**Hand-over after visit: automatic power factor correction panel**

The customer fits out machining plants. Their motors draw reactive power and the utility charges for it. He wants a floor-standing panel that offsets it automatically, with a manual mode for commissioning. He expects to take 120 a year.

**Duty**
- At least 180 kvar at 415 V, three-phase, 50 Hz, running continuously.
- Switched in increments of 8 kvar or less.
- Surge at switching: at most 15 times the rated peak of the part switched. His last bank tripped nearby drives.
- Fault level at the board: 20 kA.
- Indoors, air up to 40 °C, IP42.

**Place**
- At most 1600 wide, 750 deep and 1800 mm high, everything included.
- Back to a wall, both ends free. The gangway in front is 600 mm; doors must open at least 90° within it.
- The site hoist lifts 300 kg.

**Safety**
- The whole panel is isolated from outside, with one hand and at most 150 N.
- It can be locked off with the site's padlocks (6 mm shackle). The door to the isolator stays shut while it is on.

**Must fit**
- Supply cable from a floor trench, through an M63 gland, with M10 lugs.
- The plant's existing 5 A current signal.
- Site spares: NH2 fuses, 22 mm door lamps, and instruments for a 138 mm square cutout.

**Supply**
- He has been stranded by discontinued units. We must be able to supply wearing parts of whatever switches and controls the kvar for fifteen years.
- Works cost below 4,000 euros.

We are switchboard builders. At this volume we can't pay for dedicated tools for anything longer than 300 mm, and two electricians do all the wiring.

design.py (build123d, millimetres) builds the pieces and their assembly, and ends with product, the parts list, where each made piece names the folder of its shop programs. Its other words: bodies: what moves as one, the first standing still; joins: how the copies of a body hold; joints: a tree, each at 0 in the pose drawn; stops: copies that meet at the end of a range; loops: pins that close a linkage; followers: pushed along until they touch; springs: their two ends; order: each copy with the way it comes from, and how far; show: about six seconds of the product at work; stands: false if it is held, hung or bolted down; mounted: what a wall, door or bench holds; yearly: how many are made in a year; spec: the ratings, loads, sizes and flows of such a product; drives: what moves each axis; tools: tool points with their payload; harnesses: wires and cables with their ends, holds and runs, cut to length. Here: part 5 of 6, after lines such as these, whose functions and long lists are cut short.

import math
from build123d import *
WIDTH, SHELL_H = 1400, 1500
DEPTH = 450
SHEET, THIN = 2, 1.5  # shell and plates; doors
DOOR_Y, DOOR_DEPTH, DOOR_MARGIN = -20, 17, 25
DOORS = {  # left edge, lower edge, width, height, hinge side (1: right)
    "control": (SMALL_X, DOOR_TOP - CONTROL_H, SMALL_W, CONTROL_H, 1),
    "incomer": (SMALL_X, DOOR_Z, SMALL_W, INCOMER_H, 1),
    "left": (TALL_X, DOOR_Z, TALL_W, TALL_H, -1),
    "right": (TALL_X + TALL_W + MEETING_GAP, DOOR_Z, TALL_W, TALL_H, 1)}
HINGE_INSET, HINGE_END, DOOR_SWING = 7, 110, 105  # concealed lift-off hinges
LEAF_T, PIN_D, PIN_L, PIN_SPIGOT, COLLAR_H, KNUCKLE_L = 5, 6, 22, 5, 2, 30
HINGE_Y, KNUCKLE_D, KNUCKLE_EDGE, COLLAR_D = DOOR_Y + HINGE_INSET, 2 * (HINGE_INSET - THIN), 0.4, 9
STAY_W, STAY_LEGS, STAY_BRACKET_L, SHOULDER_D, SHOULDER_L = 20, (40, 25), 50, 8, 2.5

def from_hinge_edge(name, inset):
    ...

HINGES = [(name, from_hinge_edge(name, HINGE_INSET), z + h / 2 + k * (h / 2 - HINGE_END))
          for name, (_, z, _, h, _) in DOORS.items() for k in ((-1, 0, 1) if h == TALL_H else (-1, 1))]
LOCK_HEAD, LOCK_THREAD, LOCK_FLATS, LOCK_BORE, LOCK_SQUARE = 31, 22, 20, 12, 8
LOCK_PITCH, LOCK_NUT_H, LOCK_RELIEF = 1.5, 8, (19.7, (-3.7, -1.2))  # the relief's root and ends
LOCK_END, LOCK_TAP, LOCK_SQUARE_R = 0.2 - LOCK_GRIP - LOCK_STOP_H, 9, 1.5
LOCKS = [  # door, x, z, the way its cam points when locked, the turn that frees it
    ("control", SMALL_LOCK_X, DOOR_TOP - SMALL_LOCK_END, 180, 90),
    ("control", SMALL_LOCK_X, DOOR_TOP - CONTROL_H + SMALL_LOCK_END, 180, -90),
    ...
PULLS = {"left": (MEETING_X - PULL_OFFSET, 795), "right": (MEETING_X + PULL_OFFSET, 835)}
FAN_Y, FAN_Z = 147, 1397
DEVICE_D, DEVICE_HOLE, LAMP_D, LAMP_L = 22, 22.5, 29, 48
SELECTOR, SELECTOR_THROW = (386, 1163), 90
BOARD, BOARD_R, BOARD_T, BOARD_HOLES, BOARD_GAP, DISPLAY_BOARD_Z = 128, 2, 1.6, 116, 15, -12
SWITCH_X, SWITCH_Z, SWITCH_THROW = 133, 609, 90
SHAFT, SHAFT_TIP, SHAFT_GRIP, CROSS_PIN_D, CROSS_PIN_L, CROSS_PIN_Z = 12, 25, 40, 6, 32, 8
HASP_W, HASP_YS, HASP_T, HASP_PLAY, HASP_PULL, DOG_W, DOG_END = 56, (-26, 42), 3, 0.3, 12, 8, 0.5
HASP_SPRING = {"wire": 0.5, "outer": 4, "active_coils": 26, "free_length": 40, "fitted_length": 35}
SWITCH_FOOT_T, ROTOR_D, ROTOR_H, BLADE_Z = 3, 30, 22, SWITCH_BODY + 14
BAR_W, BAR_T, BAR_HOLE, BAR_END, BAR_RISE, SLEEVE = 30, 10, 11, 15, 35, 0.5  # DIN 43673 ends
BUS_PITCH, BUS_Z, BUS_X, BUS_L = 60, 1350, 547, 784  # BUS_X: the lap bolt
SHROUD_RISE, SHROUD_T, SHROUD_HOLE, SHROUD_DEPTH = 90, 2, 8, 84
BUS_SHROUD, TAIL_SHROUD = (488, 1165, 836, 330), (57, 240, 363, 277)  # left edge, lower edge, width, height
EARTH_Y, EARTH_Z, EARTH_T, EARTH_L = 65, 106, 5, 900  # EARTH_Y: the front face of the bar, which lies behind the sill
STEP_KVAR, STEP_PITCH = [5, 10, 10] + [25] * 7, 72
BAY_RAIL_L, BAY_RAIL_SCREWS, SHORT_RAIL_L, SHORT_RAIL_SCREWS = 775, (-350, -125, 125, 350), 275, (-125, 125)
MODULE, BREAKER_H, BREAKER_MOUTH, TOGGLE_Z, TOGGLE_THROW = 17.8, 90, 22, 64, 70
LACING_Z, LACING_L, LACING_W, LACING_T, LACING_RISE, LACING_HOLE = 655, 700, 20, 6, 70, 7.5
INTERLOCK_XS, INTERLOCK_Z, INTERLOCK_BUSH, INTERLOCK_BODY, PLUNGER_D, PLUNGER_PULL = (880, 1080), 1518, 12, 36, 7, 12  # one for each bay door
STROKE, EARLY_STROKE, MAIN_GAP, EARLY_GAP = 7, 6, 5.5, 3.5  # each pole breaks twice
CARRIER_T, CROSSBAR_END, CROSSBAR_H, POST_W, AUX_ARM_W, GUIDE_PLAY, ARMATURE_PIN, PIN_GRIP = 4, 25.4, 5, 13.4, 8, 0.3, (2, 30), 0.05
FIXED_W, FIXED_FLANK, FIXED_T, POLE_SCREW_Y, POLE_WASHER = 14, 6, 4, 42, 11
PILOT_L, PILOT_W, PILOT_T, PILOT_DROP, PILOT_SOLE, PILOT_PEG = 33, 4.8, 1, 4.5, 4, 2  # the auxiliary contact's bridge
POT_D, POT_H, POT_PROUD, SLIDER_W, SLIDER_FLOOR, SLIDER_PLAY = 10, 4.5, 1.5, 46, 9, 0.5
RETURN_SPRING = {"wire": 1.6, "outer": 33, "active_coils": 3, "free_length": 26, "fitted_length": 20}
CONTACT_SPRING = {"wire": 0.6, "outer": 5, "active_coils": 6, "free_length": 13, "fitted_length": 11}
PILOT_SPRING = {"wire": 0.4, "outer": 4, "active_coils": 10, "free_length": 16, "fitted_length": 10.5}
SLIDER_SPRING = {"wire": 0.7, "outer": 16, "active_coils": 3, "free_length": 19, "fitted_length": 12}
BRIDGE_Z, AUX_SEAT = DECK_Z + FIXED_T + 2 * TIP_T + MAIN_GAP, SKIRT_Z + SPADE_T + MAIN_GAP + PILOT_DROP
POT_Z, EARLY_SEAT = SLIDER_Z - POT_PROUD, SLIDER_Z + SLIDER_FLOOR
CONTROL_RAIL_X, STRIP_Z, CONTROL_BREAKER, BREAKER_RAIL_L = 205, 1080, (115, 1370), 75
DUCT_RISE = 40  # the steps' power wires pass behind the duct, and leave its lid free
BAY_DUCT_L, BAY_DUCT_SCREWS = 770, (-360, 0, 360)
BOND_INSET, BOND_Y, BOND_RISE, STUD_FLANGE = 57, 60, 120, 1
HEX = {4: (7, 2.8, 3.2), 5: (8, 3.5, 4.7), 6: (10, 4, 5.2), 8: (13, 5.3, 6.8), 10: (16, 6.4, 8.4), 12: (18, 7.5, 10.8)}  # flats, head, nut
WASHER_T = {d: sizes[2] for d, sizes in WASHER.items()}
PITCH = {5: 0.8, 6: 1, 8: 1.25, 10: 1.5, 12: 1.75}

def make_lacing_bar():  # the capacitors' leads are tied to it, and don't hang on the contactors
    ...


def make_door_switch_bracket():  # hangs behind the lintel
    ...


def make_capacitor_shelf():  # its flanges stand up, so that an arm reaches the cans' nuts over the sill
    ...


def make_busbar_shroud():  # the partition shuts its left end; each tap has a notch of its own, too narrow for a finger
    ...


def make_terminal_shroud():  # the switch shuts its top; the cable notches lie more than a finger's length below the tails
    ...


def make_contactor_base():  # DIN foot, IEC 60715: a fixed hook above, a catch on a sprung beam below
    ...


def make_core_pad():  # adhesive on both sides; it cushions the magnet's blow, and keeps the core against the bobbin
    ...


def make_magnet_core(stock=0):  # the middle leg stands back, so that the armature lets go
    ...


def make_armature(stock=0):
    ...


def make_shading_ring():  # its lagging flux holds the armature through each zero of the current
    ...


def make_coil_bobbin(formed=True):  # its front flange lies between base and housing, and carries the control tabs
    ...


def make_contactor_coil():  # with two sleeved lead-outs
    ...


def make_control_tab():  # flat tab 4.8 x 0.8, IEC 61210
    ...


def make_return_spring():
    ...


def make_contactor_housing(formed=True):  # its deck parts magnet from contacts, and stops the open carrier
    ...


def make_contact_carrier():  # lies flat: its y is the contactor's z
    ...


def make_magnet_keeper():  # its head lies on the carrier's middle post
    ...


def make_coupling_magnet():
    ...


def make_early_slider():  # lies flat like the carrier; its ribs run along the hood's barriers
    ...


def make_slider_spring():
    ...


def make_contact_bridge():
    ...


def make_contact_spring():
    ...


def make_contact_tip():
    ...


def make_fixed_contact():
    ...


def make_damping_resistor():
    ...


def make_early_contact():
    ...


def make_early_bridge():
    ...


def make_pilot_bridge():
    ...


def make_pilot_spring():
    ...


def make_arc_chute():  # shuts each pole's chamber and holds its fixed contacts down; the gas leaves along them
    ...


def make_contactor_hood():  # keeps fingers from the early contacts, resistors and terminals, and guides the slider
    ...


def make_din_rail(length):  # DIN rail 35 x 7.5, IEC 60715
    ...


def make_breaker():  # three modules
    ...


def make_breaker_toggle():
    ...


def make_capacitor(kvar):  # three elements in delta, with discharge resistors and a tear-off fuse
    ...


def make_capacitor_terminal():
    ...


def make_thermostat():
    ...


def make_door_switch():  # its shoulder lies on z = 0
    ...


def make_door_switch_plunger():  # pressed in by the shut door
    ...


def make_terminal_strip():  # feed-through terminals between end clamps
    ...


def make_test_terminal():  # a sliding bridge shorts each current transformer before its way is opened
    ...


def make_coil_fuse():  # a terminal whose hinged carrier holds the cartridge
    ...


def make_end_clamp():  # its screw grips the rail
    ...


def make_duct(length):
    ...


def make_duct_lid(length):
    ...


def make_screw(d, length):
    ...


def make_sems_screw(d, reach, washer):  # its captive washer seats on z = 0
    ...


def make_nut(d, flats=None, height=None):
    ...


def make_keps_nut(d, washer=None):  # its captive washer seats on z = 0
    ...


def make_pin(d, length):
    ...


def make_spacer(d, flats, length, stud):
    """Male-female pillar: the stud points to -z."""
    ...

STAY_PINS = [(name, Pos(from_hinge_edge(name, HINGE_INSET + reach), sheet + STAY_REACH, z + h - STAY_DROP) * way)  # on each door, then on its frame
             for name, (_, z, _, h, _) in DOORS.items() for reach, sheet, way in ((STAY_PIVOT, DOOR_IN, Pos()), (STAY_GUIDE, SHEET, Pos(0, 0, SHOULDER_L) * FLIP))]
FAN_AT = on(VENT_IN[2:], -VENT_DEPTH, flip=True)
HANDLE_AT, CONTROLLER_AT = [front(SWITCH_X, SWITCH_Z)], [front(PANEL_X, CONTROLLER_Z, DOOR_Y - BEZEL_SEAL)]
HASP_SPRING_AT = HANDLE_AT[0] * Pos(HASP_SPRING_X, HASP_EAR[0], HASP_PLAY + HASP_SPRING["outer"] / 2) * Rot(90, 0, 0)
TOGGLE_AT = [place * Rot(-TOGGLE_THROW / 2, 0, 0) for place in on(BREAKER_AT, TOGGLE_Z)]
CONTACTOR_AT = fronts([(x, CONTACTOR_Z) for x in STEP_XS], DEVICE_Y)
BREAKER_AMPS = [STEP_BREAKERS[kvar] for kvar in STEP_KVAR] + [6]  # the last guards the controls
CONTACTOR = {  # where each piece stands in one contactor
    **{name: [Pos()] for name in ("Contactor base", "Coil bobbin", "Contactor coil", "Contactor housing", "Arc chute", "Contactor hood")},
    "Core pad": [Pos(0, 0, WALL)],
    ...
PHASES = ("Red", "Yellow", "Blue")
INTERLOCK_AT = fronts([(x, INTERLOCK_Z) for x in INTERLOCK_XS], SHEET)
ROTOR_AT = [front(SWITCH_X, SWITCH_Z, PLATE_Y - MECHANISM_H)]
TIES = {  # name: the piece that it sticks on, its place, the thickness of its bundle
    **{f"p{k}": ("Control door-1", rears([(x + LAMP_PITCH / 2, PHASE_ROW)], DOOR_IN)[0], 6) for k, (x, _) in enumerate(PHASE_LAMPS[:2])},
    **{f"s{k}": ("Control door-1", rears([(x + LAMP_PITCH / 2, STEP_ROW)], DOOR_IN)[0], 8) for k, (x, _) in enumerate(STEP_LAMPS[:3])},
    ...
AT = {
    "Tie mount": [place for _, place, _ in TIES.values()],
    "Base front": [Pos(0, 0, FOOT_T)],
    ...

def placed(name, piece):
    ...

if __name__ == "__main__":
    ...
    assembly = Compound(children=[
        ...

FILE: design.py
        *placed("Transformer screw", make_screw(4, 6)),  # Transformer screw
        *placed("Transformer clamp screw", make_screw(6, 16)),  # Transformer clamp screw
        *placed("Shroud spacer", make_spacer(6, 13, SHROUD_RISE, 8)),  # Shroud spacer
        *placed("Busbar shroud", make_busbar_shroud()),  # Busbar shroud
        *placed("Terminal shroud", make_terminal_shroud()),  # Terminal shroud
        *placed("Shroud screw", make_screw(6, 16)),  # Shroud screw
        *placed("Step rail", make_din_rail(BAY_RAIL_L)),  # Step rail
        *placed("Control rail", make_din_rail(SHORT_RAIL_L)),  # Control rail
        *placed("Breaker rail", make_din_rail(BREAKER_RAIL_L)),  # Breaker rail
        *placed("End clamp", make_end_clamp()),  # End clamp
        *placed("Rail screw", make_screw(5, 8)),  # Rail screw
        *placed("Breaker 16 A", make_breaker()),  # Breaker 16 A
        *placed("Breaker 16 A toggle", make_breaker_toggle()),  # Breaker 16 A toggle
        *placed("Breaker 25 A", make_breaker()),  # Breaker 25 A
        *placed("Breaker 25 A toggle", make_breaker_toggle()),  # Breaker 25 A toggle
        *placed("Breaker 63 A", make_breaker()),  # Breaker 63 A
        *placed("Breaker 63 A toggle", make_breaker_toggle()),  # Breaker 63 A toggle
        *placed("Breaker 6 A", make_breaker()),  # Breaker 6 A
        *placed("Breaker 6 A toggle", make_breaker_toggle()),  # Breaker 6 A toggle
        *placed("Contactor base", make_contactor_base()),  # Contactor base
        *placed("Coil bobbin", make_coil_bobbin()),  # Coil bobbin
        *placed("Contactor coil", make_contactor_coil()),  # Contactor coil
        *placed("Contactor housing", make_contactor_housing()),  # Contactor housing
        *placed("Arc chute", make_arc_chute()),  # Arc chute
        *placed("Contactor hood", make_contactor_hood()),  # Contactor hood
        *placed("Core pad", make_core_pad()),  # Core pad
        *placed("Magnet core", make_magnet_core()),  # Magnet core
        *placed("Shading ring", make_shading_ring()),  # Shading ring
        *placed("Control tab", make_control_tab()),  # Control tab
        *placed("Return spring", make_return_spring()),  # Return spring
        *placed("Armature", make_armature()),  # Armature
        *placed("Armature pin", make_pin(*ARMATURE_PIN)),  # Armature pin
        *placed("Contact carrier", make_contact_carrier()),  # Contact carrier
        *placed("Magnet keeper", make_magnet_keeper()),  # Magnet keeper
        *placed("Coupling magnet", make_coupling_magnet()),  # Coupling magnet
        *placed("Early slider", make_early_slider()),  # Early slider
        *placed("Slider spring", make_slider_spring()),  # Slider spring
        *placed("Early bridge", make_early_bridge()),  # Early bridge
        *placed("Pilot bridge", make_pilot_bridge()),  # Pilot bridge
        *placed("Pilot spring", make_pilot_spring()),  # Pilot spring
        *placed("Contact bridge", make_contact_bridge()),  # Contact bridge
        *placed("Contact spring", make_contact_spring()),  # Contact spring
        *placed("Contact tip", make_contact_tip()),  # Contact tip
        *placed("Fixed contact", make_fixed_contact()),  # Fixed contact
        *placed("Pole screw", make_sems_screw(5, 9, POLE_WASHER)),  # Pole screw
        *placed("Damping resistor", make_damping_resistor()),  # Damping resistor
        *placed("Early contact", make_early_contact()),  # Early contact
        *placed("Hood screw", make_screw(3.5, 75)),  # Hood screw
        *placed("Thermostat", make_thermostat()),  # Thermostat
        *placed("Door switch bracket", make_door_switch_bracket()),  # Door switch bracket
        *placed("Door switch nut", make_nut(INTERLOCK_BUSH, 17, 4)),  # Door switch nut
        *placed("Door switch", make_door_switch()),  # Door switch
        *placed("Door switch plunger", make_door_switch_plunger()),  # Door switch plunger
        *placed("Lacing spacer", make_spacer(6, 13, LACING_RISE, 8)),  # Lacing spacer
        *placed("Lacing bar", make_lacing_bar()),  # Lacing bar
        *placed("Lacing screw", make_screw(6, 16)),  # Lacing screw
        *placed("Terminal strip", make_terminal_strip()),  # Terminal strip
        *placed("Test terminal", make_test_terminal()),  # Test terminal
        *placed("Coil fuse", make_coil_fuse()),  # Coil fuse
        *placed("Duct spacer", make_spacer(5, 13, DUCT_RISE, 8)),  # Duct spacer
        *placed("Wire duct", make_duct(BAY_DUCT_L)),  # Wire duct
        *placed("Duct lid", make_duct_lid(BAY_DUCT_L)),  # Duct lid
        *placed("Duct screw", make_screw(5, 8)),  # Duct screw
        *placed("Capacitor shelf", make_capacitor_shelf()),  # Capacitor shelf
        *placed("Shelf screw", make_screw(6, 16)),  # Shelf screw
        *placed("Capacitor 5 kvar", make_capacitor(5)),  # Capacitor 5 kvar
        *placed("Capacitor 5 kvar terminal", make_capacitor_terminal()),  # Capacitor 5 kvar terminal
        *placed("Capacitor 10 kvar", make_capacitor(10)),  # Capacitor 10 kvar
        *placed("Capacitor 10 kvar terminal", make_capacitor_terminal()),  # Capacitor 10 kvar terminal
        *placed("Capacitor 25 kvar", make_capacitor(25)),  # Capacitor 25 kvar
        *placed("Capacitor 25 kvar terminal", make_capacitor_terminal()),  # Capacitor 25 kvar terminal
        *placed("Capacitor nut", make_keps_nut(12)),  # Capacitor nut
    ])


# ================================================================ the product
def every(name, first=1, last=None):
    return [f"{name}-{k}" for k in range(first, (last or len(AT[name])) + 1)]


def nth(kinds, k, pattern):
    """The copy in place k of a row of mixed kinds."""
    return f"{pattern.format(kinds[k])}-{kinds[:k + 1].count(kinds[k])}"


def of_door(piece, rows, name):
    return [f"{piece}-{k}" for k, row in enumerate(rows, 1) if row[0] == name]


def contactor(k, *names):
    """The copies of these pieces in the contactor of step k + 1."""
    return [copy for name in names for copy in every(name, k * len(CONTACTOR[name]) + 1, (k + 1) * len(CONTACTOR[name]))]


def tie_mounts(host):
    return of_door("Tie mount", TIES.values(), host)


def made(material, finish, *names):
    return {name: {"folder": name.lower().replace(" ", "_"), "material": material, "finish": finish} for name in names}


def bought(what, *names, **words):
    return {name: {"bought": what, **words} for name in names}


def thread(d, pitch, zs, spots=((0, 0),), male=False):
    return [{"male": male, "d": d, "pitch": pitch, "from": [x, y, zs[0]], "to": [x, y, zs[1]]} for x, y in spots]


def point(place, x=0, y=0, z=0):
    return [round(v, 2) for v in (place * Pos(x, y, z)).position]


BREAKERS, TOGGLES = ([nth(BREAKER_AMPS, k, "Breaker {} A" + part) for k in range(11)] for part in ("", " toggle"))
CAPACITORS, CAN_TERMINALS = ([nth(STEP_KVAR, k, "Capacitor {} kvar" + part) for k in range(10)] for part in ("", " terminal"))
POWDER, BLACK, AMBER, ZINC = "#c6c3bc paint", "#1d1d20 plastic", "#d9922e plastic", "zinc steel"
PHASE_COLOURS = dict(zip(PHASES, ("#b8283c plastic", "#e3b23c plastic", "#2f62c8 plastic")))
SWITCH_UNIT = "switch-disconnector-fuse 3-pole 400 A 415 V AC-23 with spring clips for NH2 fuses, side mechanism with over-centre spring"
FAN_UNIT = "axial fan 172 x 51 with external-rotor motor, 230 V 28 W, ball bearings"
SELECTOR_UNIT = "selector switch 22 mm, two stay-put positions, 230 V 6 A"
INTERLOCK_UNIT = "door interlock switch 230 V 10 A, sprung plunger that pulls out to a detent for service"
DEVICE_THREAD = thread(DEVICE_D, 1.5, (0, -18), male=True)

PIECES = {
    **made("mild steel S235", POWDER, "Base front", "Base rear", "Base end", "Foot plate", "Foot gusset", "Lifting angle",
           "Hinge leaf", "Hinge doubler", "Hinge pin", "Hinge knuckle", "Stay bracket"),
    **made("steel DC01", POWDER, "Floor", "Roof", "Left side", "Right side", "Back sheet", "Mullion", "Transom", "Partition", "Divider", "Plate angle", "Shelf bearer",
           "Plate bracket", "Earth cleat", "Control door", "Incomer door", "Left door", "Right door", "Door stiffener", "Meeting strip"),
    **made("galvanised steel DX51D", ZINC, "Main plate", "Incomer plate", "Riser plate", "Control plate", "Capacitor shelf", "Interlock plate", "Controller clamp", "Door stay"),
    **made("mild steel S235", ZINC, "Lock cam", "Padlock slide"),
    **made("steel C45", ZINC, "Switch shaft"),
    **made("stainless steel 304", "stainless steel", "Earth stud"),
    **made("aluminium 5052-H32", "aluminium", "Gland plate", "Handle dial"),
    **made("aluminium 5052-H32", "#8f1c2a paint", "Danger plate"),
    **made("aluminium 6061-T6", "#1d1d20 paint", "Handle hub", "Lock housing"),
    **made("brass C360", "chrome", "Lock spindle"),
    **made("PA12", BLACK, "Handle escutcheon"),
    **made("PA6-GF30", BLACK, "Pull handle", "Handle lever"),
    **made("ABS V0", "#d5d9d8 plastic", "Vent grille", "Vent frame"),
    **made("PC-ABS V0", "#5b5f66 plastic", "Controller bezel", "Controller case"),
    **made("acrylic", "#e8d43c plastic", "Step legend", "Controller legend", "Selector legend"),
    **made("acrylic", "#17382c plastic", "Earth label"),
    **made("acrylic", "clear", "Display window"),
    **made("PC V0", "clear", "Busbar shroud", "Terminal shroud", "Hatch cover"),
    **made("felt", "white felt", "Filter mat"),
    **made("foam", "black rubber", "Gland gasket", "Bezel gasket", "Core pad"),
    **made("FR4", "green plastic", "Display board", "Relay board"),
    **made("copper ETP", "tin", "Cable tail", "Neutral link", *(f"{colour} {bar}" for colour in PHASES for bar in ("riser", "link", "busbar"))),
    **made("copper ETP", "tin", "Earth bar", "Earth strap"),
    **made("GPO-3 laminate", "#9c2f26 plastic", "Busbar support", "Busbar cap", "Riser support", "Riser cap", "Riser barrier", "Link barrier"),
    **made("PA6-GF30 V0", "#c9ccce plastic", "Contactor base"),
    **made("PBT-GF30 V0", "#343a48 plastic", "Contactor housing", "Coil bobbin"),
    **made("PBT-GF30 V0", "orange plastic", "Contact carrier", "Early slider"),
    **made("BMC", "#c9ccce plastic", "Arc chute"),
    **made("PC V0", "clear", "Contactor hood"),
    **made("electrical steel M400-50A", "steel", "Magnet core", "Armature"),
    **made("grain-oriented electrical steel", "steel", "Transformer core"),
    **made("copper winding", "copper", "Contactor coil", "Transformer winding"),
    **made("copper ETP", "copper", "Shading ring", "Contact bridge"),
    **made("brass C260", "silver", "Fixed contact", "Control tab", "Pilot bridge"),
    **made("silver contact AgSnO2", "silver", "Contact tip", "Early bridge"),
    **made("silver contact AgNi", "silver", "Early contact"),
    **made("free-cutting steel 11SMnPb30", ZINC, "Magnet keeper"),
    **made("nichrome", "steel", "Damping resistor"),
    **made("spring steel", "steel", "Return spring", "Contact spring", "Pilot spring", "Slider spring", "Padlock spring"),
    **made("brass C360", "brass", "Transformer terminal"),
    **made("cast epoxy", "#5a2a1e plastic", "Transformer body"),
    **made("GPO-3 laminate", "#9c2f26 plastic", "Lacing bar"),
    **made("steel DC01", POWDER, "Door switch bracket"),
    **bought(SWITCH_UNIT, "Switch-fuse", material="BMC", finish="#3a3d42 plastic", grams=5700),
    **bought(SWITCH_UNIT, "Switch terminal", material="copper ETP", finish="tin", grams=87, threads=thread(10, 1.5, (0, -BAR_T))),
    **bought(SWITCH_UNIT, "Fuse clip", material="copper ETP", finish="silver", grams=75),
    **bought(SWITCH_UNIT, "Switch rotor", material="zinc", finish=ZINC, grams=200,
             threads=[{"male": False, "d": 6, "pitch": 1, "from": [0, ROTOR_D / 2 + 1, ROTOR_H / 2], "to": [0, SHAFT / 2, ROTOR_H / 2]}]),
    **bought(SWITCH_UNIT, "Fuse cover", material="PC V0", finish="clear", grams=280),
    **bought("NH2 fuse link gG 400 A 500 V", "Main fuse", material="steatite", finish="white plastic", grams=620),
    **bought("nylon pan head screw M6 x 16", "Transformer clamp screw", material="PA6", finish="white plastic", grams=1, threads=thread(6, 1, (0, -16), male=True)),
    **bought("enclosure thermostat 0 to 60 C, closes on rise, 230 V 10 A, for DIN rail", "Thermostat", material="PA6 V0", finish="light grey plastic", grams=40),
    **bought("terminal block, 12 feed-through ways 2.5 mm2 800 V with end clamps, for DIN rail", "Terminal strip", material="PA6 V0", finish="grey plastic", grams=110),
    **bought("test terminal block for two current transformers, 4 disconnect ways 6 mm2 500 V with shorting slides, for DIN rail", "Test terminal",
             material="PA6 V0", finish="grey plastic", grams=130),
    **bought("fuse terminal for DIN rail with ceramic fuse 5 x 20, T 2 A 250 V, breaking 1.5 kA", "Coil fuse", material="PA6 V0", finish=BLACK, grams=18),
    **bought("screw end clamp 9.5 wide, for DIN rail", "End clamp", material="PA6 V0", finish="grey plastic", grams=14),
    **bought("busbar fuse holder D01 on stud M8, with fuse link gG 10 A 440 V 50 kA", "Tap fuse", material="steatite", finish="white plastic", grams=85,
             threads=thread(8, PITCH[8], (0, 1 - BAR_T), male=True)),
    **bought(INTERLOCK_UNIT, "Door switch", material="PA6 V0", finish=BLACK, grams=30, threads=thread(INTERLOCK_BUSH, 1, (0, 10), male=True)),
    **bought(INTERLOCK_UNIT, "Door switch plunger", material="acetal (POM)", finish="white plastic", grams=2),
    **bought("panel nut M12 x 1", "Door switch nut", material="brass C360", finish="nickel", grams=4, threads=thread(INTERLOCK_BUSH, 1, (0, 4))),
    **bought(FAN_UNIT, "Fan case", material="aluminium A380", finish="black paint", grams=650),
    **bought(FAN_UNIT, "Fan rotor", material="PBT-GF30 V0", finish=BLACK, grams=250),
    **bought("wire finger guard for 172 fan", "Fan guard", material="mild steel S235", finish="chrome", grams=60),
    **bought("LED pilot lamp 22 mm amber 230 V 1 W", "Step lamp", material="PC V0", finish=AMBER, grams=18, threads=DEVICE_THREAD),
    **bought(SELECTOR_UNIT, "Selector body", material="PA6 V0", finish="chrome", grams=35, threads=DEVICE_THREAD),
    **bought(SELECTOR_UNIT, "Selector knob", material="PA6 V0", finish=BLACK, grams=6),
    **bought("ring nut M22 x 1.5 for pilot devices", "Ring nut", material="PA6", finish=BLACK, grams=2, threads=thread(DEVICE_D, 1.5, (0, 8))),
    **bought("LCD module 20 x 2 with backlight, 5 V 0.3 W", "Display", material="glass", finish="#8fae9a plastic", grams=45),
    **bought("tactile switch 6 x 6 with amber cap", "Amber key", material="PA6", finish=AMBER, grams=1),
    **bought("tactile switch 6 x 6 with white cap", "White key", material="PA6", finish="white plastic", grams=1),
    **bought("tactile switch 6 x 6 with grey cap", "Enter key", material="PA6", finish="#44484e plastic", grams=2),
    **bought("stacking pin header 2 x 10, pitch 2.54, 3 A", "Board header", material="PBT-GF30 V0", finish=BLACK, grams=2),
    **bought("socket strip 2 x 10, pitch 2.54, 3 A", "Board socket", material="PBT-GF30 V0", finish=BLACK, grams=2),
    **bought("light pipe 3 x 16", "Light pipe", material="PC", finish="clear", grams=0.15),
    **bought("DIN rail 35 x 7.5 slotted, 775 long", "Step rail", material="galvanised steel DX51D", finish=ZINC, grams=270),
    **bought("DIN rail 35 x 7.5 slotted, 275 long", "Control rail", material="galvanised steel DX51D", finish=ZINC, grams=96),
    **bought("DIN rail 35 x 7.5 slotted, 75 long", "Breaker rail", material="galvanised steel DX51D", finish=ZINC, grams=26),
    **bought("slotted wire duct 60 x 25", "Wire duct", material="PVC", finish="grey plastic", grams=140),
    **bought("wire duct lid 60", "Duct lid", material="PVC", finish="grey plastic", grams=90),
    **bought("self-adhesive cable tie mount 20 x 20", "Tie mount", material="PA6", finish="white plastic", grams=1),
    **bought("self-adhesive EPDM foam strip 20 x 12, cut 16 long", "Meeting seal", material="foam", finish="black rubber"),
    **bought("rubber grommet for hole 32 in sheet 2", "Grommet", material="rubber EPDM", finish="black rubber", grams=3),
    **bought("standoff insulator 35 high, M6 male-female", "Neutral insulator", material="BMC", finish="#9c2f26 plastic", grams=45,
             threads=thread(6, 1, (0, -8), male=True) + thread(6, 1, (BAR_RISE, BAR_RISE - 15))),
    **bought("brass spacer M3 x 15 male-female", "Board spacer", material="brass C360", finish="nickel", grams=3,
             threads=thread(3, 0.5, (0, -6), male=True) + thread(3, 0.5, (BOARD_GAP, BOARD_GAP - 7.5))),
    **bought("flanged earth stud M6 x 14 for stud welding", "Bonding stud", material="mild steel S235", finish="copper", grams=4, threads=thread(6, 1, (STUD_FLANGE, 14), male=True)),
    **bought("lock nut M22 x 1.5, 27 across flats", "Lock nut", material="mild steel S235", finish=ZINC, grams=16, threads=thread(LOCK_THREAD, LOCK_PITCH, (0, LOCK_NUT_H))),
    **bought("circlip DIN 471 45 x 1.75", "Hub circlip", material="spring steel", finish="blackened steel", grams=9, flexible=True),
    **bought("CLINCH M6", *(name for name in AT if name.endswith("clinch nut"))),
    **bought("hexagon weld nut DIN 929 M12", "Lifting nut", material="mild steel S235", finish=POWDER, grams=14, threads=thread(12, 1.75, (0, 10))),
    **bought("ISO4017 M10x35", "Cable bolt"),
    **bought("ISO7045 M6x16", "Gland plate screw", "Control plate screw", "Switch screw", "Neutral screw", "Shroud screw", "Shelf screw", "Lacing screw"),
    **bought("shoulder screw DIN 923 M6 x 2.5", "Stay screw", material="mild steel S235", finish=ZINC, grams=6, threads=thread(6, 1, (0, -9), male=True)),
    **bought("ISO7045 M5x16", "Pull screw", finish="brass"),
    **bought("ISO7045 M5x25", "Lever screw"),
    **bought("ISO7045 M5x8", "Rail screw", "Duct screw", "Cover screw"),
    **bought("pan head screw M5 x 10 with captive conical spring washer, DIN 6900", "Pole screw", material="bolt steel 23MnB4", finish=ZINC, threads=thread(5, 0.8, (0, -9), male=True)),
    **bought("NdFeB flat pot magnet 10 x 4.5, 25 N, for 120 C", "Coupling magnet", material="magnet NdFeB", finish="nickel", grams=2.5),
    **bought("pan head screw M4 x 8 with captive wide washer, DIN 6900", "Cam screw", material="bolt steel 23MnB4", finish=ZINC, threads=thread(4, 0.7, (0, -7), male=True)),
    **bought("hexagon screw M4 x 8 with captive conical spring washer, DIN 6900", "Barrier screw", material="bolt steel 23MnB4", finish=ZINC, threads=thread(4, 0.7, (0, -7), male=True)),
    **bought("ISO7045 M4x6", "Transformer screw"),
    **bought("ISO4762 M4x60", "Fan screw"),
    **bought("ISO7045 M3x16", "Case screw"),
    **bought("TAPPING 3.5x75", "Hood screw"),
    **bought("TAPPING 3.5x13", "Clamp screw"),
    **bought("TAPPING 3.5x9.5", "Vent screw"),
    **bought("TAPPING 4.2x16", "Escutcheon screw"),
    **bought("ISO4026 M6x10", "Shaft set screw"),
    **bought("ISO4032 M10", "Base nut"),
    **bought("ISO4032 M8", "Earth bar nut"),
    **bought("INSERT M4x8", "Fan insert"),
    **bought("INSERT M3x5", "Bezel insert"),
    **bought("grooved pin ISO 8740 6 x 14", "Hub stop pin", material="steel C45", finish="blackened steel", grams=3.1),
    **bought("coiled spring pin ISO 8750 2 x 30", "Armature pin", material="spring steel", finish="blackened steel", grams=0.5),
    **bought("centre-grooved pin ISO 8742 6 x 32", "Shaft cross pin", material="steel C45", finish="blackened steel", grams=7),
    **bought("ORING 41x2.4", "Hub O-ring"),
    **bought("ORING 9.5x1.5", "Lock O-ring"),
}
for name in DOORS:
    PIECES |= bought(f"self-adhesive EPDM foam strip 12 x 8, cut for the {name} door", f"{name.capitalize()} door gasket", material="foam", finish="black rubber")
for colour, finish in PHASE_COLOURS.items():
    PIECES |= bought(f"LED pilot lamp 22 mm {colour.lower()} 230 V 1 W", f"{colour} lamp", material="PC V0", finish=finish, grams=18, threads=DEVICE_THREAD)
    for bar in ("tail", "riser", "link"):
        PIECES |= bought(f"heat-shrink busbar sleeve, {colour.lower()}, cut for the {bar}", f"{colour} {bar} sleeve", material="PVC", finish=finish)
for amps in BREAKER_AMPS:
    unit = f"miniature circuit breaker 3-pole C{amps} {amps} A 415 V 25 kA"
    PIECES |= bought(unit, f"Breaker {amps} A", material="PA6 V0", finish="#e4e4e0 plastic", grams=340)
    PIECES |= bought(unit, f"Breaker {amps} A toggle", material="PA6 V0", finish=BLACK, grams=10)
for kvar, grams in ((5, 600), (10, 1200), (25, 2800)):
    unit = f"power capacitor {kvar} kvar 415 V 50 Hz three-phase, self-healing, with discharge resistors and overpressure disconnector"
    PIECES |= bought(unit, f"Capacitor {kvar} kvar", material="aluminium 1050-H14", finish="aluminium", grams=grams, threads=thread(12, 1.75, (0, -16), male=True))
    PIECES |= bought(unit, f"Capacitor {kvar} kvar terminal", material="PA6 V0", finish="#2848a8 plastic", grams=60)
for name, d, length, reach, washer in (
        ("Tap", 6, 16, 14, "conical spring"), ("Support", 6, 80, 78, "conical spring"), ("Plate", 6, 16, 14, "wide serrated contact"), ("Earth bar", 8, 25, 23, "conical spring"),
        ("Terminal", 10, 25, 23, "conical spring"), ("Lap", 10, 35, 33, "conical spring"), ("Base", 10, 25, 23, "plain"), ("Blanking", 12, 20, 17.5, "bonded sealing")):
    PIECES |= bought(f"hexagon bolt M{d} x {length} with captive {washer} washer, DIN 6900", f"{name} bolt", material="bolt steel 23MnB4", finish=ZINC,
                     threads=thread(d, PITCH[d], (0, -reach), male=True))
for name, d, washer in (("Pull", 5, "toothed lock"), ("Bonding", 6, "toothed lock"), ("Capacitor", 12, "toothed lock"),  # its teeth earth the can
                        ("Earth stud", 10, "conical spring"), ("Cable", 10, "conical spring"), ("Lap", 10, "conical spring")):
    PIECES |= bought(f"hexagon nut M{d} with captive {washer} washer", f"{name} nut", material="bolt steel 23MnB4", finish=ZINC,
                     threads=thread(d, PITCH[d], (0, WASHER_T[d] + HEX[d][2])))
for name, d, length in (("Shroud", 6, SHROUD_RISE), ("Lacing", 6, LACING_RISE), ("Duct", 5, DUCT_RISE)):
    PIECES |= bought(f"insulating spacer M{d} x {length} male-female", f"{name} spacer", material="PA6-GF30 V0", finish=BLACK,
                     threads=thread(d, PITCH[d], (0, -8), male=True) + thread(d, PITCH[d], (length, length - 2.5 * d)))
for name, d, nut, grams in (("Supply", 63, 7, 480), ("Sensing", 20, 4, 40)):
    PIECES |= bought(f"brass cable gland M{d} x 1.5", f"{name} gland", material="brass CW617N", finish="nickel", grams=grams, threads=thread(d, 1.5, (0, 12), male=True))
    PIECES |= bought(f"gland lock nut M{d} x 1.5", f"{name} gland nut", material="brass CW617N", finish="nickel", threads=thread(d, 1.5, (0, nut)))

# threads that the machines cut
PIECES["Lock housing"]["threads"] = thread(LOCK_THREAD, LOCK_PITCH, (min(LOCK_RELIEF[1]), LOCK_END), male=True)

DOOR_FITTINGS = {
    "control": [c for name in ("Controller bezel", "Controller case", "Display window", "Light pipe", "Bezel insert", "Display board", "Display", "Amber key", "White key",
                               "Enter key", "Board spacer", "Board header", "Board socket", "Relay board", "Case screw", "Bezel gasket", "Controller clamp", "Clamp screw",
                               "Red lamp", "Yellow lamp", "Blue lamp", "Step lamp", "Selector body", "Ring nut", "Step legend", "Controller legend", "Selector legend") for c in every(name)],
    "incomer": ["Handle escutcheon-1", "Handle dial-1", "Padlock spring-1", "Interlock plate-1", "Danger plate-1", *every("Escutcheon screw")],
    **{name: [c for piece, n in (("Door stiffener", 2), ("Pull handle", 1), ("Pull screw", 2), ("Pull nut", 2), ("Vent grille", 1), ("Vent frame", 1),
                                 ("Filter mat", 1), ("Vent screw", 4)) for c in every(piece, k * n + 1, k * n + n)] for k, name in enumerate(PULLS)}}
DOOR_FITTINGS["left"] += ["Meeting strip-1", *every("Meeting seal")]
DOOR_FITTINGS["control"] += tie_mounts("Control door-1")
LEAF = {name: f"{name.capitalize()} door-1" for name in DOORS}
GASKET = {name: f"{name.capitalize()} door gasket-1" for name in DOORS}
HINGE_POST = {"control": "Mullion-1", "incomer": "Mullion-1", "left": "Mullion-1", "right": "Right side-1"}
LINTEL = {name: "Transom-1" if name == "incomer" else "Roof-1" for name in DOORS}
PIVOT, GUIDE = ({name: [of_door(piece, STAY_PINS, name)[k] for piece in ("Stay bracket", "Stay screw")] for name in DOORS} for k in (0, 1))

BODIES = {
    "cabinet": ["Floor-1"],
    **{f"{name} door": [LEAF[name], GASKET[name], *of_door("Hinge knuckle", HINGES, name), *of_door("Lock housing", LOCKS, name), *of_door("Lock nut", LOCKS, name),
                        f"Bonding stud-{k}", f"Bonding nut-{k}", *PIVOT[name], *DOOR_FITTINGS[name]] for k, name in enumerate(DOORS, 1)},
    **{f"{name} stay": [f"Door stay-{k}"] for k, name in enumerate(DOORS, 1)},
    **{f"lock {k}": [f"{piece}-{k}" for piece in ("Lock spindle", "Lock O-ring", "Lock cam", "Cam screw")] for k in range(1, 7)},
    "handle": ["Handle hub-1", "Handle lever-1", "Hub stop pin-1", "Hub O-ring-1", "Hub circlip-1", *every("Lever screw")],
    "padlock slide": ["Padlock slide-1"],
    "switch shaft": ["Switch rotor-1", "Switch shaft-1", "Shaft cross pin-1", "Shaft set screw-1"],
    "selector": ["Selector knob-1"],
    "fan": ["Fan rotor-1"],
    **{f"{name} door switch": [f"Door switch plunger-{k}"] for k, name in enumerate(PULLS, 1)},
    **{f"breaker {k}": [toggle] for k, toggle in enumerate(TOGGLES, 1)},
}


def joined(how, host, *others):
    return [[host, other, how] for other in others]


JOINS = [
    # MIG seams and fillets; flanges that lie flat are spot welded, studs are stud welded
    *joined("weld", "Base front-1", *every("Base end"), *every("Foot plate", 1, 2), *every("Foot gusset", 1, 4), *every("Earth stud")),
    *joined("weld", "Base rear-1", *every("Base end"), *every("Foot plate", 3), *every("Foot gusset", 5)),
    *([f"Foot gusset-{k}", f"Foot plate-{(k + 1) // 2}", "weld"] for k in range(1, 9)),
    *joined("weld", "Floor-1", "Left side-1", "Right side-1", "Back sheet-1", "Mullion-1", "Partition-1", *every("Shelf bearer"), *every("Earth cleat")),
    *joined("weld", "Roof-1", "Left side-1", "Right side-1", "Back sheet-1", "Mullion-1", "Partition-1", *every("Door switch bracket")),
    *joined("weld", "Back sheet-1", "Left side-1", "Right side-1", "Partition-1", "Divider-1", *every("Plate bracket")),
    *joined("weld", "Left side-1", "Transom-1", "Plate angle-1", "Bonding stud-10"),
    *joined("weld", "Transom-1", "Mullion-1", "Divider-1"),
    *joined("weld", "Partition-1", "Mullion-1", "Plate angle-2", *every("Bonding stud", 5, 7)),
    *joined("weld", "Right side-1", *every("Bonding stud", 8, 9)),
    *joined("weld", "Left door-1", "Meeting strip-1", *every("Door stiffener", 1, 2)),
    *joined("weld", "Right door-1", *every("Door stiffener", 3)),
    *(join for k, (name, _, _) in enumerate(HINGES, 1)
      for join in (*joined("weld", f"Hinge doubler-{k}", HINGE_POST[name], f"Hinge leaf-{k}"),
                   [f"Hinge leaf-{k}", f"Hinge pin-{k}", "weld"], [LEAF[name], f"Hinge knuckle-{k}", "weld"])),
    *(join for name in DOORS for join in ([PIVOT[name][0], LEAF[name], "weld"], [GUIDE[name][0], LINTEL[name], "weld"])),
    *(join for k, side in enumerate(("Left", "Left", "Right", "Right"), 1) for join in joined("weld", f"Lifting angle-{k}", f"Lifting nut-{k}", f"{side} side-1")),
    *([f"Bonding stud-{k}", LEAF[name], "weld"] for k, name in enumerate(DOORS, 1)),
    *([GASKET[name], LEAF[name], "glue"] for name in DOORS),
    *joined("glue", "Meeting strip-1", *every("Meeting seal")),
    *joined("glue", "Control door-1", *every("Step legend"), "Controller legend-1", "Selector legend-1"),
    *([host, f"Tie mount-{k}", "glue"] for k, (host, _, _) in enumerate(TIES.values(), 1)),
    *joined("glue", "Base front-1", *every("Earth label")),
    ["Danger plate-1", "Incomer door-1", "glue"], ["Handle dial-1", "Handle escutcheon-1", "glue"], ["Display window-1", "Controller bezel-1", "glue"],
    *joined("press", "Floor-1", *every("Floor clinch nut")),
    *([nut, bracket, "press"] for nut, bracket in zip(every("Bracket clinch nut"), every("Plate bracket"))),
    *([f"Angle clinch nut-{k}", f"Plate angle-{(k + 2) // 3}", "press"] for k in range(1, 7)),
    *([f"Bearer clinch nut-{k}", f"Shelf bearer-{(k + 1) // 2}", "press"] for k in range(1, 5)),
    *(join for name in ("Main", "Incomer", "Riser") for join in joined("press", f"{name} plate-1", *every(f"{name} plate clinch nut"))),
    *joined("press", "Controller bezel-1", *every("Bezel insert")), *joined("glue", "Controller bezel-1", *every("Light pipe")),
    *joined("press", "Vent frame-3", *every("Fan insert")),
    ["Hub stop pin-1", "Handle hub-1", "press"], ["Shaft cross pin-1", "Switch shaft-1", "press"],
    *joined("solder", "Display board-1", "Display-1", *every("Amber key"), *every("White key"), "Enter key-1", "Board header-1"),
    ["Relay board-1", "Board socket-1", "solder"],
    *joined("snap", "Step rail-1", *BREAKERS[:10], "Thermostat-1"),
    *joined("snap", "Step rail-2", *every("Contactor base"), *every("End clamp")),
    *joined("snap", "Breaker rail-1", BREAKERS[10]),
    *joined("snap", "Control rail-1", *every("Terminal strip"), "Test terminal-1", "Coil fuse-1"),
    ["Duct lid-1", "Wire duct-1", "snap"],
    *([grille, sheet, "snap"] for grille, sheet in zip(every("Vent grille"), ("Left door-1", "Right door-1", "Right side-1"))),
    ["Transformer winding-1", "Transformer core-1", "glue"],  # taped and varnished
    *joined("solder", "Transformer winding-1", *every("Transformer terminal")),
    *joined("overmould", "Transformer body-1", "Transformer winding-1", *every("Transformer terminal")),
    # sleeves are shrunk on
    *([f"{colour} {bar} sleeve-1", f"{colour} {bar}-1", "press"] for colour in PHASES for bar in ("riser", "link")),
    *([f"{colour} tail sleeve-1", f"Cable tail-{k}", "press"] for k, colour in enumerate(PHASES, 1)),
]

OUT, IN, ABOVE, BELOW, LEFT, RIGHT = [0, -1, 0], [0, 1, 0], [0, 0, 1], [0, 0, -1], [-1, 0, 0], [1, 0, 0]
UNLOCK = {name: {f"lock {k}": lock[4] for k, lock in enumerate(LOCKS, 1) if lock[0] == name} for name in DOORS}
UNLOCK["left"] = {**UNLOCK["right"], "right door": 90}
DOOR_AXIS = {name: {"at": [from_hinge_edge(name, HINGE_INSET), HINGE_Y, z + h / 2], "axis": [0, 0, side]} for name, (_, z, _, h, side) in DOORS.items()}


def joint(name, kind, carrier, **words):
    return {"name": name, "type": kind, "on": carrier, "moves": name, **words}


JOINTS = [
    *(joint(f"{name} door", "hinge", "cabinet", **DOOR_AXIS[name], range=[0, DOOR_SWING], after=UNLOCK[name]) for name in DOORS),
    *(joint(f"{name} stay", "hinge", f"{name} door", at=point(place, z=SHEET / 2), axis=ABOVE) for name, place in STAY_PINS[::2]),
    *(joint(f"lock {k}", "hinge", f"{name} door", at=[x, DOOR_Y, z], axis=OUT, range=sorted((0, free)), holds_by=[f"Lock O-ring-{k}", f"Lock housing-{k}"])
      for k, (name, x, z, _, free) in enumerate(LOCKS, 1)),
    joint("handle", "hinge", "incomer door", at=point(HANDLE_AT[0]), axis=IN, range=[0, SWITCH_THROW], holds_by=["Hub O-ring-1", "Handle escutcheon-1"]),
    joint("padlock slide", "slide", "incomer door", at=point(HANDLE_AT[0], z=HASP_PLAY + HASP_T / 2), axis=BELOW, range=[0, HASP_PULL]),
    joint("switch shaft", "hinge", "cabinet", at=point(ROTOR_AT[0]), axis=IN, range=[0, SWITCH_THROW], holds_by=["Switch rotor-1", "Switch-fuse-1"]),
    joint("selector", "hinge", "control door", at=point(AT["Selector body"][0]), axis=IN, range=[0, SELECTOR_THROW], holds_by=["Selector knob-1", "Selector body-1"]),
    joint("fan", "hinge", "cabinet", at=point(FAN_AT[0]), axis=RIGHT),
    *(joint(f"{name} door switch", "slide", "cabinet", at=point(place), axis=OUT, range=[0, PLUNGER_PULL], after={**UNLOCK[name], f"{name} door": 90},
            holds_by=[f"Door switch plunger-{k}", f"Door switch-{k}"]) for k, (name, place) in enumerate(zip(PULLS, INTERLOCK_AT), 1)),
    *(joint(f"breaker {k + 1}", "hinge", "cabinet", at=point(place), axis=RIGHT, range=[0, TOGGLE_THROW], holds_by=[TOGGLES[k], BREAKERS[k]]) for k, place in enumerate(TOGGLE_AT)),
]
LOOPS = [{"between": [f"{name} stay", "cabinet"], "type": "slot", "at": point(guide, z=SHOULDER_L - SHEET / 2), "axis": ABOVE, "along": list(stay.x_axis.direction)}
         for (name, guide), stay in zip(STAY_PINS[1::2], AT["Door stay"])]

STOPS = [
    *({"joint": f"{name} door", "at": DOOR_SWING, "between": [f"Door stay-{k}", GUIDE[name][1]]} for k, name in enumerate(DOORS, 1)),
    *({"joint": f"lock {k}", "at": end, "between": [f"Lock cam-{k}", f"Lock housing-{k}"]} for k, lock in enumerate(LOCKS, 1) for end in (0, lock[4])),
    *({"joint": "handle", "at": end, "between": ["Hub stop pin-1", "Handle escutcheon-1"]} for end in (0, SWITCH_THROW)),
    *({"joint": "padlock slide", "at": end, "between": ["Padlock slide-1", "Handle escutcheon-1"]} for end in (0, HASP_PULL)),
]
DRIVES = [{"joint": "fan", "by": ["Fan case-1", "Fan rotor-1"], "rated": 0.05, "peak": 0.08, "speed": 2700 * 6, "brake": False}]
FOLLOWERS = [{"joint": "switch shaft", "between": ["Shaft cross pin-1", "Handle hub-1"], "pushed": True}]
SPRINGS = [{"copy": "Padlock spring-1", "from": ["padlock slide", point(HASP_SPRING_AT)], "to": ["incomer door", point(HASP_SPRING_AT, z=HASP_SPRING["fitted_length"])]}]

for k, place in enumerate(CONTACTOR_AT):
    name = f"contactor {k + 1}"
    early, first, main = f"{name} early slider", f"{name} early bridges", f"{name} main bridges"
    base, cushion, core, bobbin, coil = contactor(k, "Contactor base", "Core pad", "Magnet core", "Coil bobbin", "Contactor coil")
    armature, pin, carrier, keeper, pilot = contactor(k, "Armature", "Armature pin", "Contact carrier", "Magnet keeper", "Pilot bridge")
    housing, chute, hood, slider, pot = contactor(k, "Contactor housing", "Arc chute", "Contactor hood", "Early slider", "Coupling magnet")
    tabs, tips, pads, bridges, springs = (contactor(k, piece) for piece in ("Control tab", "Contact tip", "Early contact", "Contact bridge", "Pilot spring"))
    BODIES |= {name: [carrier, armature, pin, keeper, *contactor(k, "Contact spring"), springs[3]], early: [slider, pot, *springs[:3]],
               first: contactor(k, "Early bridge"), main: [*bridges, *tips[:6], pilot]}
    JOINTS += [joint(name, "slide", "cabinet", at=point(place, z=BRIDGE_Z), axis=IN, range=[0, STROKE]),
               joint(early, "slide", "cabinet", at=point(place, z=EARLY_SEAT), axis=IN, range=[-SLIDER_PLAY, EARLY_STROKE], after={name: STROKE})]
    STOPS += [{"joint": name, "at": 0, "between": [carrier, housing]}, {"joint": name, "at": STROKE, "between": [armature, core]},
              {"joint": early, "at": -SLIDER_PLAY, "between": [slider, hood]}, {"joint": early, "at": EARLY_STROKE, "between": [slider, chute]}]
    DRIVES.append({"joint": name, "by": [coil, armature], "rated": 12.5, "peak": 240, "speed": 280, "brake": False})
    JOINS += [*joined("glue", core, cushion, *contactor(k, "Shading ring")), [cushion, base, "glue"], *joined("press", base, bobbin, housing), [pin, carrier, "press"],
              *joined("stake", bobbin, *tabs), [coil, bobbin, "glue"], *joined("solder", coil, *tabs[:2]), [keeper, carrier, "glue"], [pot, slider, "glue"]]
    # In a jig, away from all plastic: the tips and both ends of each resistor are silver brazed (Ag 156 with flux, by induction).
    for n, (fixed, resistor) in enumerate(zip(contactor(k, "Fixed contact"), contactor(k, "Damping resistor"))):
        JOINS += [[tips[n], bridges[n // 2], "solder"], *joined("solder", fixed, tips[6 + n], resistor), [resistor, pads[n], "solder"], [housing, fixed, "stake"]]
    # once their bridges have landed, slider and carrier run on against the contact springs
    for body, holder, seat, overtravel, pair in ((first, early, EARLY_SEAT, EARLY_STROKE - EARLY_GAP, [BODIES[first][1], pads[1]]),
                                                 (main, name, BRIDGE_Z, STROKE - MAIN_GAP, [tips[3], tips[7]])):
        JOINTS.append(joint(body, "slide", holder, at=point(place, z=seat), axis=OUT, range=[0, overtravel]))
        FOLLOWERS.append({"joint": body, "between": pair, "toward": -1})
    for piece, sizes, between in (("Return spring", RETURN_SPRING, [("cabinet", name)]), ("Slider spring", SLIDER_SPRING, [("cabinet", early)]),
                                  ("Contact spring", CONTACT_SPRING, [(main, name)] * 3), ("Pilot spring", PILOT_SPRING, [(first, early)] * 3 + [(main, name)])):
        SPRINGS += [{"copy": copy, "from": [lower, point(place * seat)], "to": [upper, point(place * seat, z=sizes["fitted_length"])]}
                    for copy, seat, (lower, upper) in zip(contactor(k, piece), CONTACTOR[piece], between)]


# ---------------------------------------------------------------- order of assembly
def put(copies, way=None, travel=60, **words):
    return {"put": [copies] if isinstance(copies, str) else list(copies), **({"from": way, "travel": travel} if way else {}), **words}


def stack(way, *layers, travel=60):
    return [put(layer, way, travel) for layer in layers]


def reached(move, *layers):
    """Brought in through a door opening, then set down against move."""
    return [put(layer, path=[move, [0, -REACH, 0]]) for layer in layers]


def group(name, first, *steps):
    return {"group": name, "steps": [put(first), *steps]}


def with_nut(piece, nut, side, way):
    """A bracket gets its nut on the bench, and is then welded in."""
    return [group(piece.lower(), piece, put(nut, side)), put(f"@{piece.lower()}", way)]


def unit_of(fixed, moving):
    """Bought units, each with its moving part, clipped on a rail."""
    return [put(pair, OUT, REACH) for pair in zip(fixed, moving)]


def contactor_steps(k):
    """Join tips and resistors to the contacts, wind the coil, build the head and screw it on the base."""
    def of(*names):
        return contactor(k, *names)

    def threaded(bridges, lift, springs):
        """Lifted over their pegs and passed through their windows."""
        return [put(bridges, path=[[0, -lift, 0], [0, 0, 80]]), put(springs, ABOVE)]

    def contact_set(side, poles):
        """Finished and cold, it is slid in under the chute from its end of the housing."""
        return group(f"{side} contacts {n}", of("Fixed contact")[poles], *stack(OUT, tips[6:][poles], of("Damping resistor")[poles], travel=10), put(of("Early contact")[poles], IN, 5))

    tips, springs, n = of("Contact tip"), of("Pilot spring"), k + 1
    return [contact_set("line", slice(3)), contact_set("load", slice(3, 6)),
            group(f"bridges {n}", of("Contact bridge"), put(tips[:6], IN, 5)),
            group(f"carrier {n}", of("Contact carrier"), put(of("Armature"), IN, 20), put(of("Armature pin"), LEFT, 35),
                  *threaded(of("Pilot bridge"), 2 * PILOT_DROP + 0.25, springs[3:])),
            group(f"slider {n}", of("Early slider"), put(of("Coupling magnet"), IN, 10), *threaded(of("Early bridge"), 5, springs[:3])),
            group(f"head {n}", of("Contactor housing"), put(f"@carrier {n}", IN, 100), *threaded(f"@bridges {n}", 6.5, of("Contact spring")),
                  put(of("Arc chute"), OUT), put(of("Magnet keeper"), path=[[0, 0, CARRIER_T + 0.5], [0, -60, 0]]),
                  put(f"@line contacts {n}", ABOVE), put(f"@load contacts {n}", BELOW),
                  *stack(OUT, of("Slider spring"), f"@slider {n}", of("Contactor hood"), of("Pole screw"), travel=80)),
            group(f"coil {n}", of("Coil bobbin"), put(of("Control tab"), OUT, 5), put(of("Contactor coil"), in_place="wound")),
            group(f"contactor {n}", of("Contactor base"),
                  *stack(OUT, of("Core pad"), of("Magnet core"), of("Shading ring"), f"@coil {n}", of("Return spring"), f"@head {n}", travel=35), put(of("Hood screw"), OUT, 85))]


def vent_steps(k, outside):
    return stack(outside, every("Vent screw", 4 * k - 3, 4 * k), f"Filter mat-{k}", f"Vent grille-{k}")


def door_steps(name, welded, *fittings):
    """Weld, coat and equip a door, and hang it open on its pins."""
    k, side = list(DOORS).index(name) + 1, DOORS[name][4]
    steps = [put(f"Bonding stud-{k}", IN), put(of_door("Hinge knuckle", HINGES, name), IN), *stack(IN, PIVOT[name][0], *welded, GASKET[name]),
             *fittings, *stack(IN, f"Bonding nut-{k}", f"Door stay-{k}"), put(PIVOT[name][1], ABOVE)]
    for n in (n for n, lock in enumerate(LOCKS, 1) if lock[0] == name):
        steps += [put(f"Lock housing-{n}", OUT), put(f"Lock nut-{n}", IN),
                  group(f"spindle {n}", f"Lock spindle-{n}", put(f"Lock O-ring-{n}", IN, 20)), put(f"@spindle {n}", OUT)]
        steps += stack(IN, f"Lock cam-{n}", f"Cam screw-{n}", travel=20)
    return [group(f"{name} door", LEAF[name], *steps),
            put(f"@{name} door", turn={**DOOR_AXIS[name], "angle": 90}, path=[[0, 0, PIN_L + 2], [side * 18, 0, 0], [0, -200, 0]])]


REACH = DEPTH + 50  # from the back of the cabinet out through a door opening
ORDER = [
    put("Base front-1"), put(every("Base end"), IN), put("Base rear-1", IN), put(every("Foot plate"), BELOW), put(every("Foot gusset"), ABOVE, 100),
    put(every("Earth stud"), OUT), put(every("Earth strap"), IN, 100), put(every("Earth stud nut", 3), IN, 25), *stack(OUT, every("Earth stud nut", 1, 2), every("Earth label")),
    group("shell", "Floor-1", put(every("Floor clinch nut"), BELOW),
          *(step for k in (1, 2) for step in (group(f"bearer {k}", f"Shelf bearer-{k}", put(every("Bearer clinch nut", 2 * k - 1, 2 * k), BELOW, 20)), put(f"@bearer {k}", ABOVE))),
          put(every("Earth cleat"), ABOVE), put("Left side-1", LEFT, 100), put("Right side-1", RIGHT, 100),
          group("back", "Back sheet-1", *(step for pair in zip(every("Plate bracket"), every("Bracket clinch nut")) for step in with_nut(*pair, IN, OUT))),
          put("@back", ABOVE, SHELL_H),
          put("Divider-1", path=[[100, 0, 0], [0, -REACH, 0]]), put("Partition-1", ABOVE, SHELL_H),
          *(step for k, way in ((1, RIGHT), (2, LEFT))
            for step in (group(f"angle {k}", f"Plate angle-{k}", put(every("Angle clinch nut", 3 * k - 2, 3 * k), IN)), put(f"@angle {k}", ABOVE, 800))),
          put(every("Bonding stud", 5, 6) + every("Bonding stud", 8, 9), LEFT), put(["Bonding stud-7", "Bonding stud-10"], RIGHT),
          put(every("Hinge doubler", 8), ABOVE, SHELL_H), group("mullion", "Mullion-1", put(every("Hinge doubler", 1, 7), IN)),
          *(step for pair in zip(every("Lifting angle"), every("Lifting nut")) for step in with_nut(*pair, BELOW, ABOVE)),
          *(group(post, f"{post.capitalize()}-1", put([GUIDE[name][0] for name in DOORS if post in LINTEL[name].lower()], IN)) for post in ("transom", "roof")),
          *stack(OUT, "@mullion", "@transom"), put("@roof", ABOVE, 100), *reached([0, 0, -60], every("Door switch bracket")),
          put(every("Hinge leaf"), OUT), put(every("Hinge pin"), ABOVE, 20)),
    put("@shell", ABOVE, 150), *reached([0, 0, 80], every("Base bolt")),
    *(put(every("Base nut", k, k + 2), path=[[0, 0, -25], [0, way * 50, 0], [0, 0, -80]]) for k, way in ((1, 1), (4, -1))),
    put("Earth bar-1", path=[[0, -2, 0], [240, 0, 0], [0, 0, 200], [0, 50, 0], [0, 0, FAN_Z - EARTH_Z - 200], [1000, 0, 0]]),
    put(every("Earth bar bolt"), path=[[0, -30, 0], [0, 0, 60], [0, -120, 0]]), put(every("Earth bar nut"), IN, 25),
    *stack(ABOVE, "Gland gasket-1", "Gland plate-1", every("Gland plate screw"), travel=100),
    put(["Supply gland-1", "Sensing gland-1"], BELOW, 20), put(["Supply gland nut-1", "Sensing gland nut-1"], ABOVE),
    *reached([80, 0, 0], tie_mounts("Left side-1")), *reached([-80, 0, 0], tie_mounts("Right side-1")), *reached([0, 0, 50], tie_mounts("Divider-1")),
    *reached([0, 0, -120], tie_mounts("Roof-1")),
    *(put(unit, path=[[0, 30, 0], [0, 0, -40], [0, -100, 0]]) for unit in zip(every("Door switch"), every("Door switch plunger"))), put(every("Door switch nut"), OUT),
    put("Grommet-1", LEFT, 30), *reached([0, 0, 50], "Grommet-2"),
    *(put(c, path=[[0, 0, 15], [0, -200, 0], [0, 0, 40], [0, -REACH, 0]]) for c in ("Riser barrier-1", every("Barrier screw", 1, 4))),
    *stack(RIGHT, "Link barrier-1", every("Barrier screw", 5)),
    put([f"Bonding nut-{k}" for k in (5, 6, 8, 9)], LEFT), put(["Bonding nut-7", "Bonding nut-10"], RIGHT),
    group("incomer", "Incomer plate-1", put(every("Incomer plate clinch nut"), IN),
          *stack(OUT, ["Switch-fuse-1", "Switch rotor-1", *every("Switch terminal"), *every("Fuse clip")], every("Switch screw"),
                 every("Main fuse"), "Fuse cover-1", "Riser support-1", every("Neutral insulator"), travel=200),
          *(step for k, colour in enumerate(PHASES, 1)
            for step in (group(f"tail {k}", f"Cable tail-{k}", put(f"{colour} tail sleeve-1", ABOVE, 160), put(f"Cable bolt-{k}", IN)), put(f"@tail {k}", OUT, 200))),
          group("neutral", "Neutral link-1", put("Cable bolt-4", IN)),
          *stack(OUT, "@neutral", every("Neutral screw"), "Tap bolt-31", every("Cable nut"),
                 every("Terminal bolt", 1, 3), "Riser cap-1", every("Support bolt", 7, 8), every("Shroud spacer", 5), travel=200)),
    *stack(OUT, "@incomer", every("Plate bolt", 7, 10), travel=REACH),
    group("main plate", "Main plate-1", put(every("Main plate clinch nut"), IN),
          *stack(OUT, every("Step rail"), every("Rail screw", 1, 8), tie_mounts("Main plate-1"), every("Duct spacer"),
                 every("Busbar support"), [f"{colour} busbar-1" for colour in PHASES], every("Busbar cap"), every("Support bolt", 1, 6), every("Tap bolt", 1, 30),
                 every("Shroud spacer", 1, 4), every("Lacing spacer"), "Lacing bar-1", every("Lacing screw"), travel=120)),
    group("riser plate", "Riser plate-1", put(every("Riser plate clinch nut"), IN)),
    *stack(OUT, "@riser plate", every("Plate bolt", 11), every("Riser support", 2), travel=REACH),
    group("transformer", "Transformer core-1", put("Transformer winding-1", in_place="wound"), put(every("Transformer terminal"), OUT),
          put("Transformer body-1", in_place="poured"), put([*every("Transformer screw"), "Transformer clamp screw-1"], OUT)),
    *(step for colour in PHASES for step in (
        group(f"{colour} riser", f"{colour} riser-1", *stack(ABOVE, f"{colour} riser sleeve-1", *["@transformer"] * (colour == "Yellow"), travel=720)),
        put(f"@{colour} riser", path=[[0, 0, 110], [0, -REACH, 0]]))),
    *stack(OUT, every("Terminal bolt", 4), every("Riser cap", 2), every("Support bolt", 9), travel=REACH),
    *(step for colour in PHASES for step in (
        group(f"{colour} link", f"{colour} link-1", put(f"{colour} link sleeve-1", LEFT, 400)), put(f"@{colour} link", path=[[0, -2, 0], [400, 0, 0], [0, -REACH, 0]]))),
    put("@main plate", path=[[35, 0, 0], [0, -80, 0], [-35, 0, 0], [0, -REACH, 0]]),  # its busbars slide in behind the links
    *stack(OUT, every("Plate bolt", 1, 6), travel=REACH),
    put(every("Lap bolt"), OUT, REACH), put(every("Lap nut"), path=[[0, 15, 0], [0, 0, BUS_PITCH / 2], [0, -REACH, 0]]), put(every("Tap fuse"), OUT, REACH),
    *unit_of(BREAKERS[:10], TOGGLES), *(step for k in range(10) for step in contactor_steps(k)),
    *stack(OUT, every("End clamp"), *(f"@contactor {k}" for k in range(1, 11)), "Thermostat-1", travel=REACH),
    group("control plate", "Control plate-1", put(tie_mounts("Control plate-1")[-1], IN),
          *stack(OUT, every("Grommet", 3), ["Control rail-1", "Breaker rail-1"], every("Rail screw", 9), [*every("Terminal strip"), "Test terminal-1", "Coil fuse-1"],
                 tie_mounts("Control plate-1")[:-1]),
          *unit_of(BREAKERS[10:], TOGGLES[10:])),
    *stack(OUT, "@control plate", every("Control plate screw"), "Hatch cover-1", every("Cover screw"), travel=REACH),
    group("shaft", "Switch shaft-1", put("Shaft cross pin-1", LEFT)), put("@shaft", OUT, REACH), put("Shaft set screw-1", ABOVE, 30),
    *stack(OUT, "Wire duct-1", every("Duct screw"), travel=REACH),  # over the steps' power wires
    group("fan", "Vent frame-3", *stack(LEFT, every("Fan insert"), ["Fan case-1", "Fan rotor-1"], "Fan guard-1", every("Fan screw"), travel=80)),
    *reached([-100, 0, 0], "@fan"), *vent_steps(3, RIGHT), put("Duct lid-1", OUT, REACH),
    put("Capacitor shelf-1", OUT, REACH), put(every("Shelf screw"), ABOVE),
    *reached([0, 0, 50], *((CAPACITORS[k], CAN_TERMINALS[k]) for row in (0, 1) for k in range(row, 10, 2))), *reached([0, 0, -30], every("Capacitor nut")),
    put("Busbar shroud-1", turn={"at": point(AT["Busbar shroud"][0], BUS_SHROUD[2], 0, -SHROUD_DEPTH), "axis": ABOVE, "angle": 35},
        path=[[0, -72, 0], [-70, 0, 0], [0, -REACH, 0]]),  # its right end goes in first
    *stack(OUT, "Terminal shroud-1", every("Shroud screw"), travel=REACH),
    *door_steps("left", [every("Door stiffener", 1, 2), "Meeting strip-1"], put(every("Meeting seal"), OUT, 20), put("Vent frame-1", IN), *vent_steps(1, OUT),
                *stack(OUT, "Pull handle-1", every("Pull screw", 1, 2)), put(every("Pull nut", 1, 2), IN)),
    *door_steps("right", [every("Door stiffener", 3)], put("Vent frame-2", IN), *vent_steps(2, OUT),
                *stack(OUT, "Pull handle-2", every("Pull screw", 3)), put(every("Pull nut", 3), IN)),
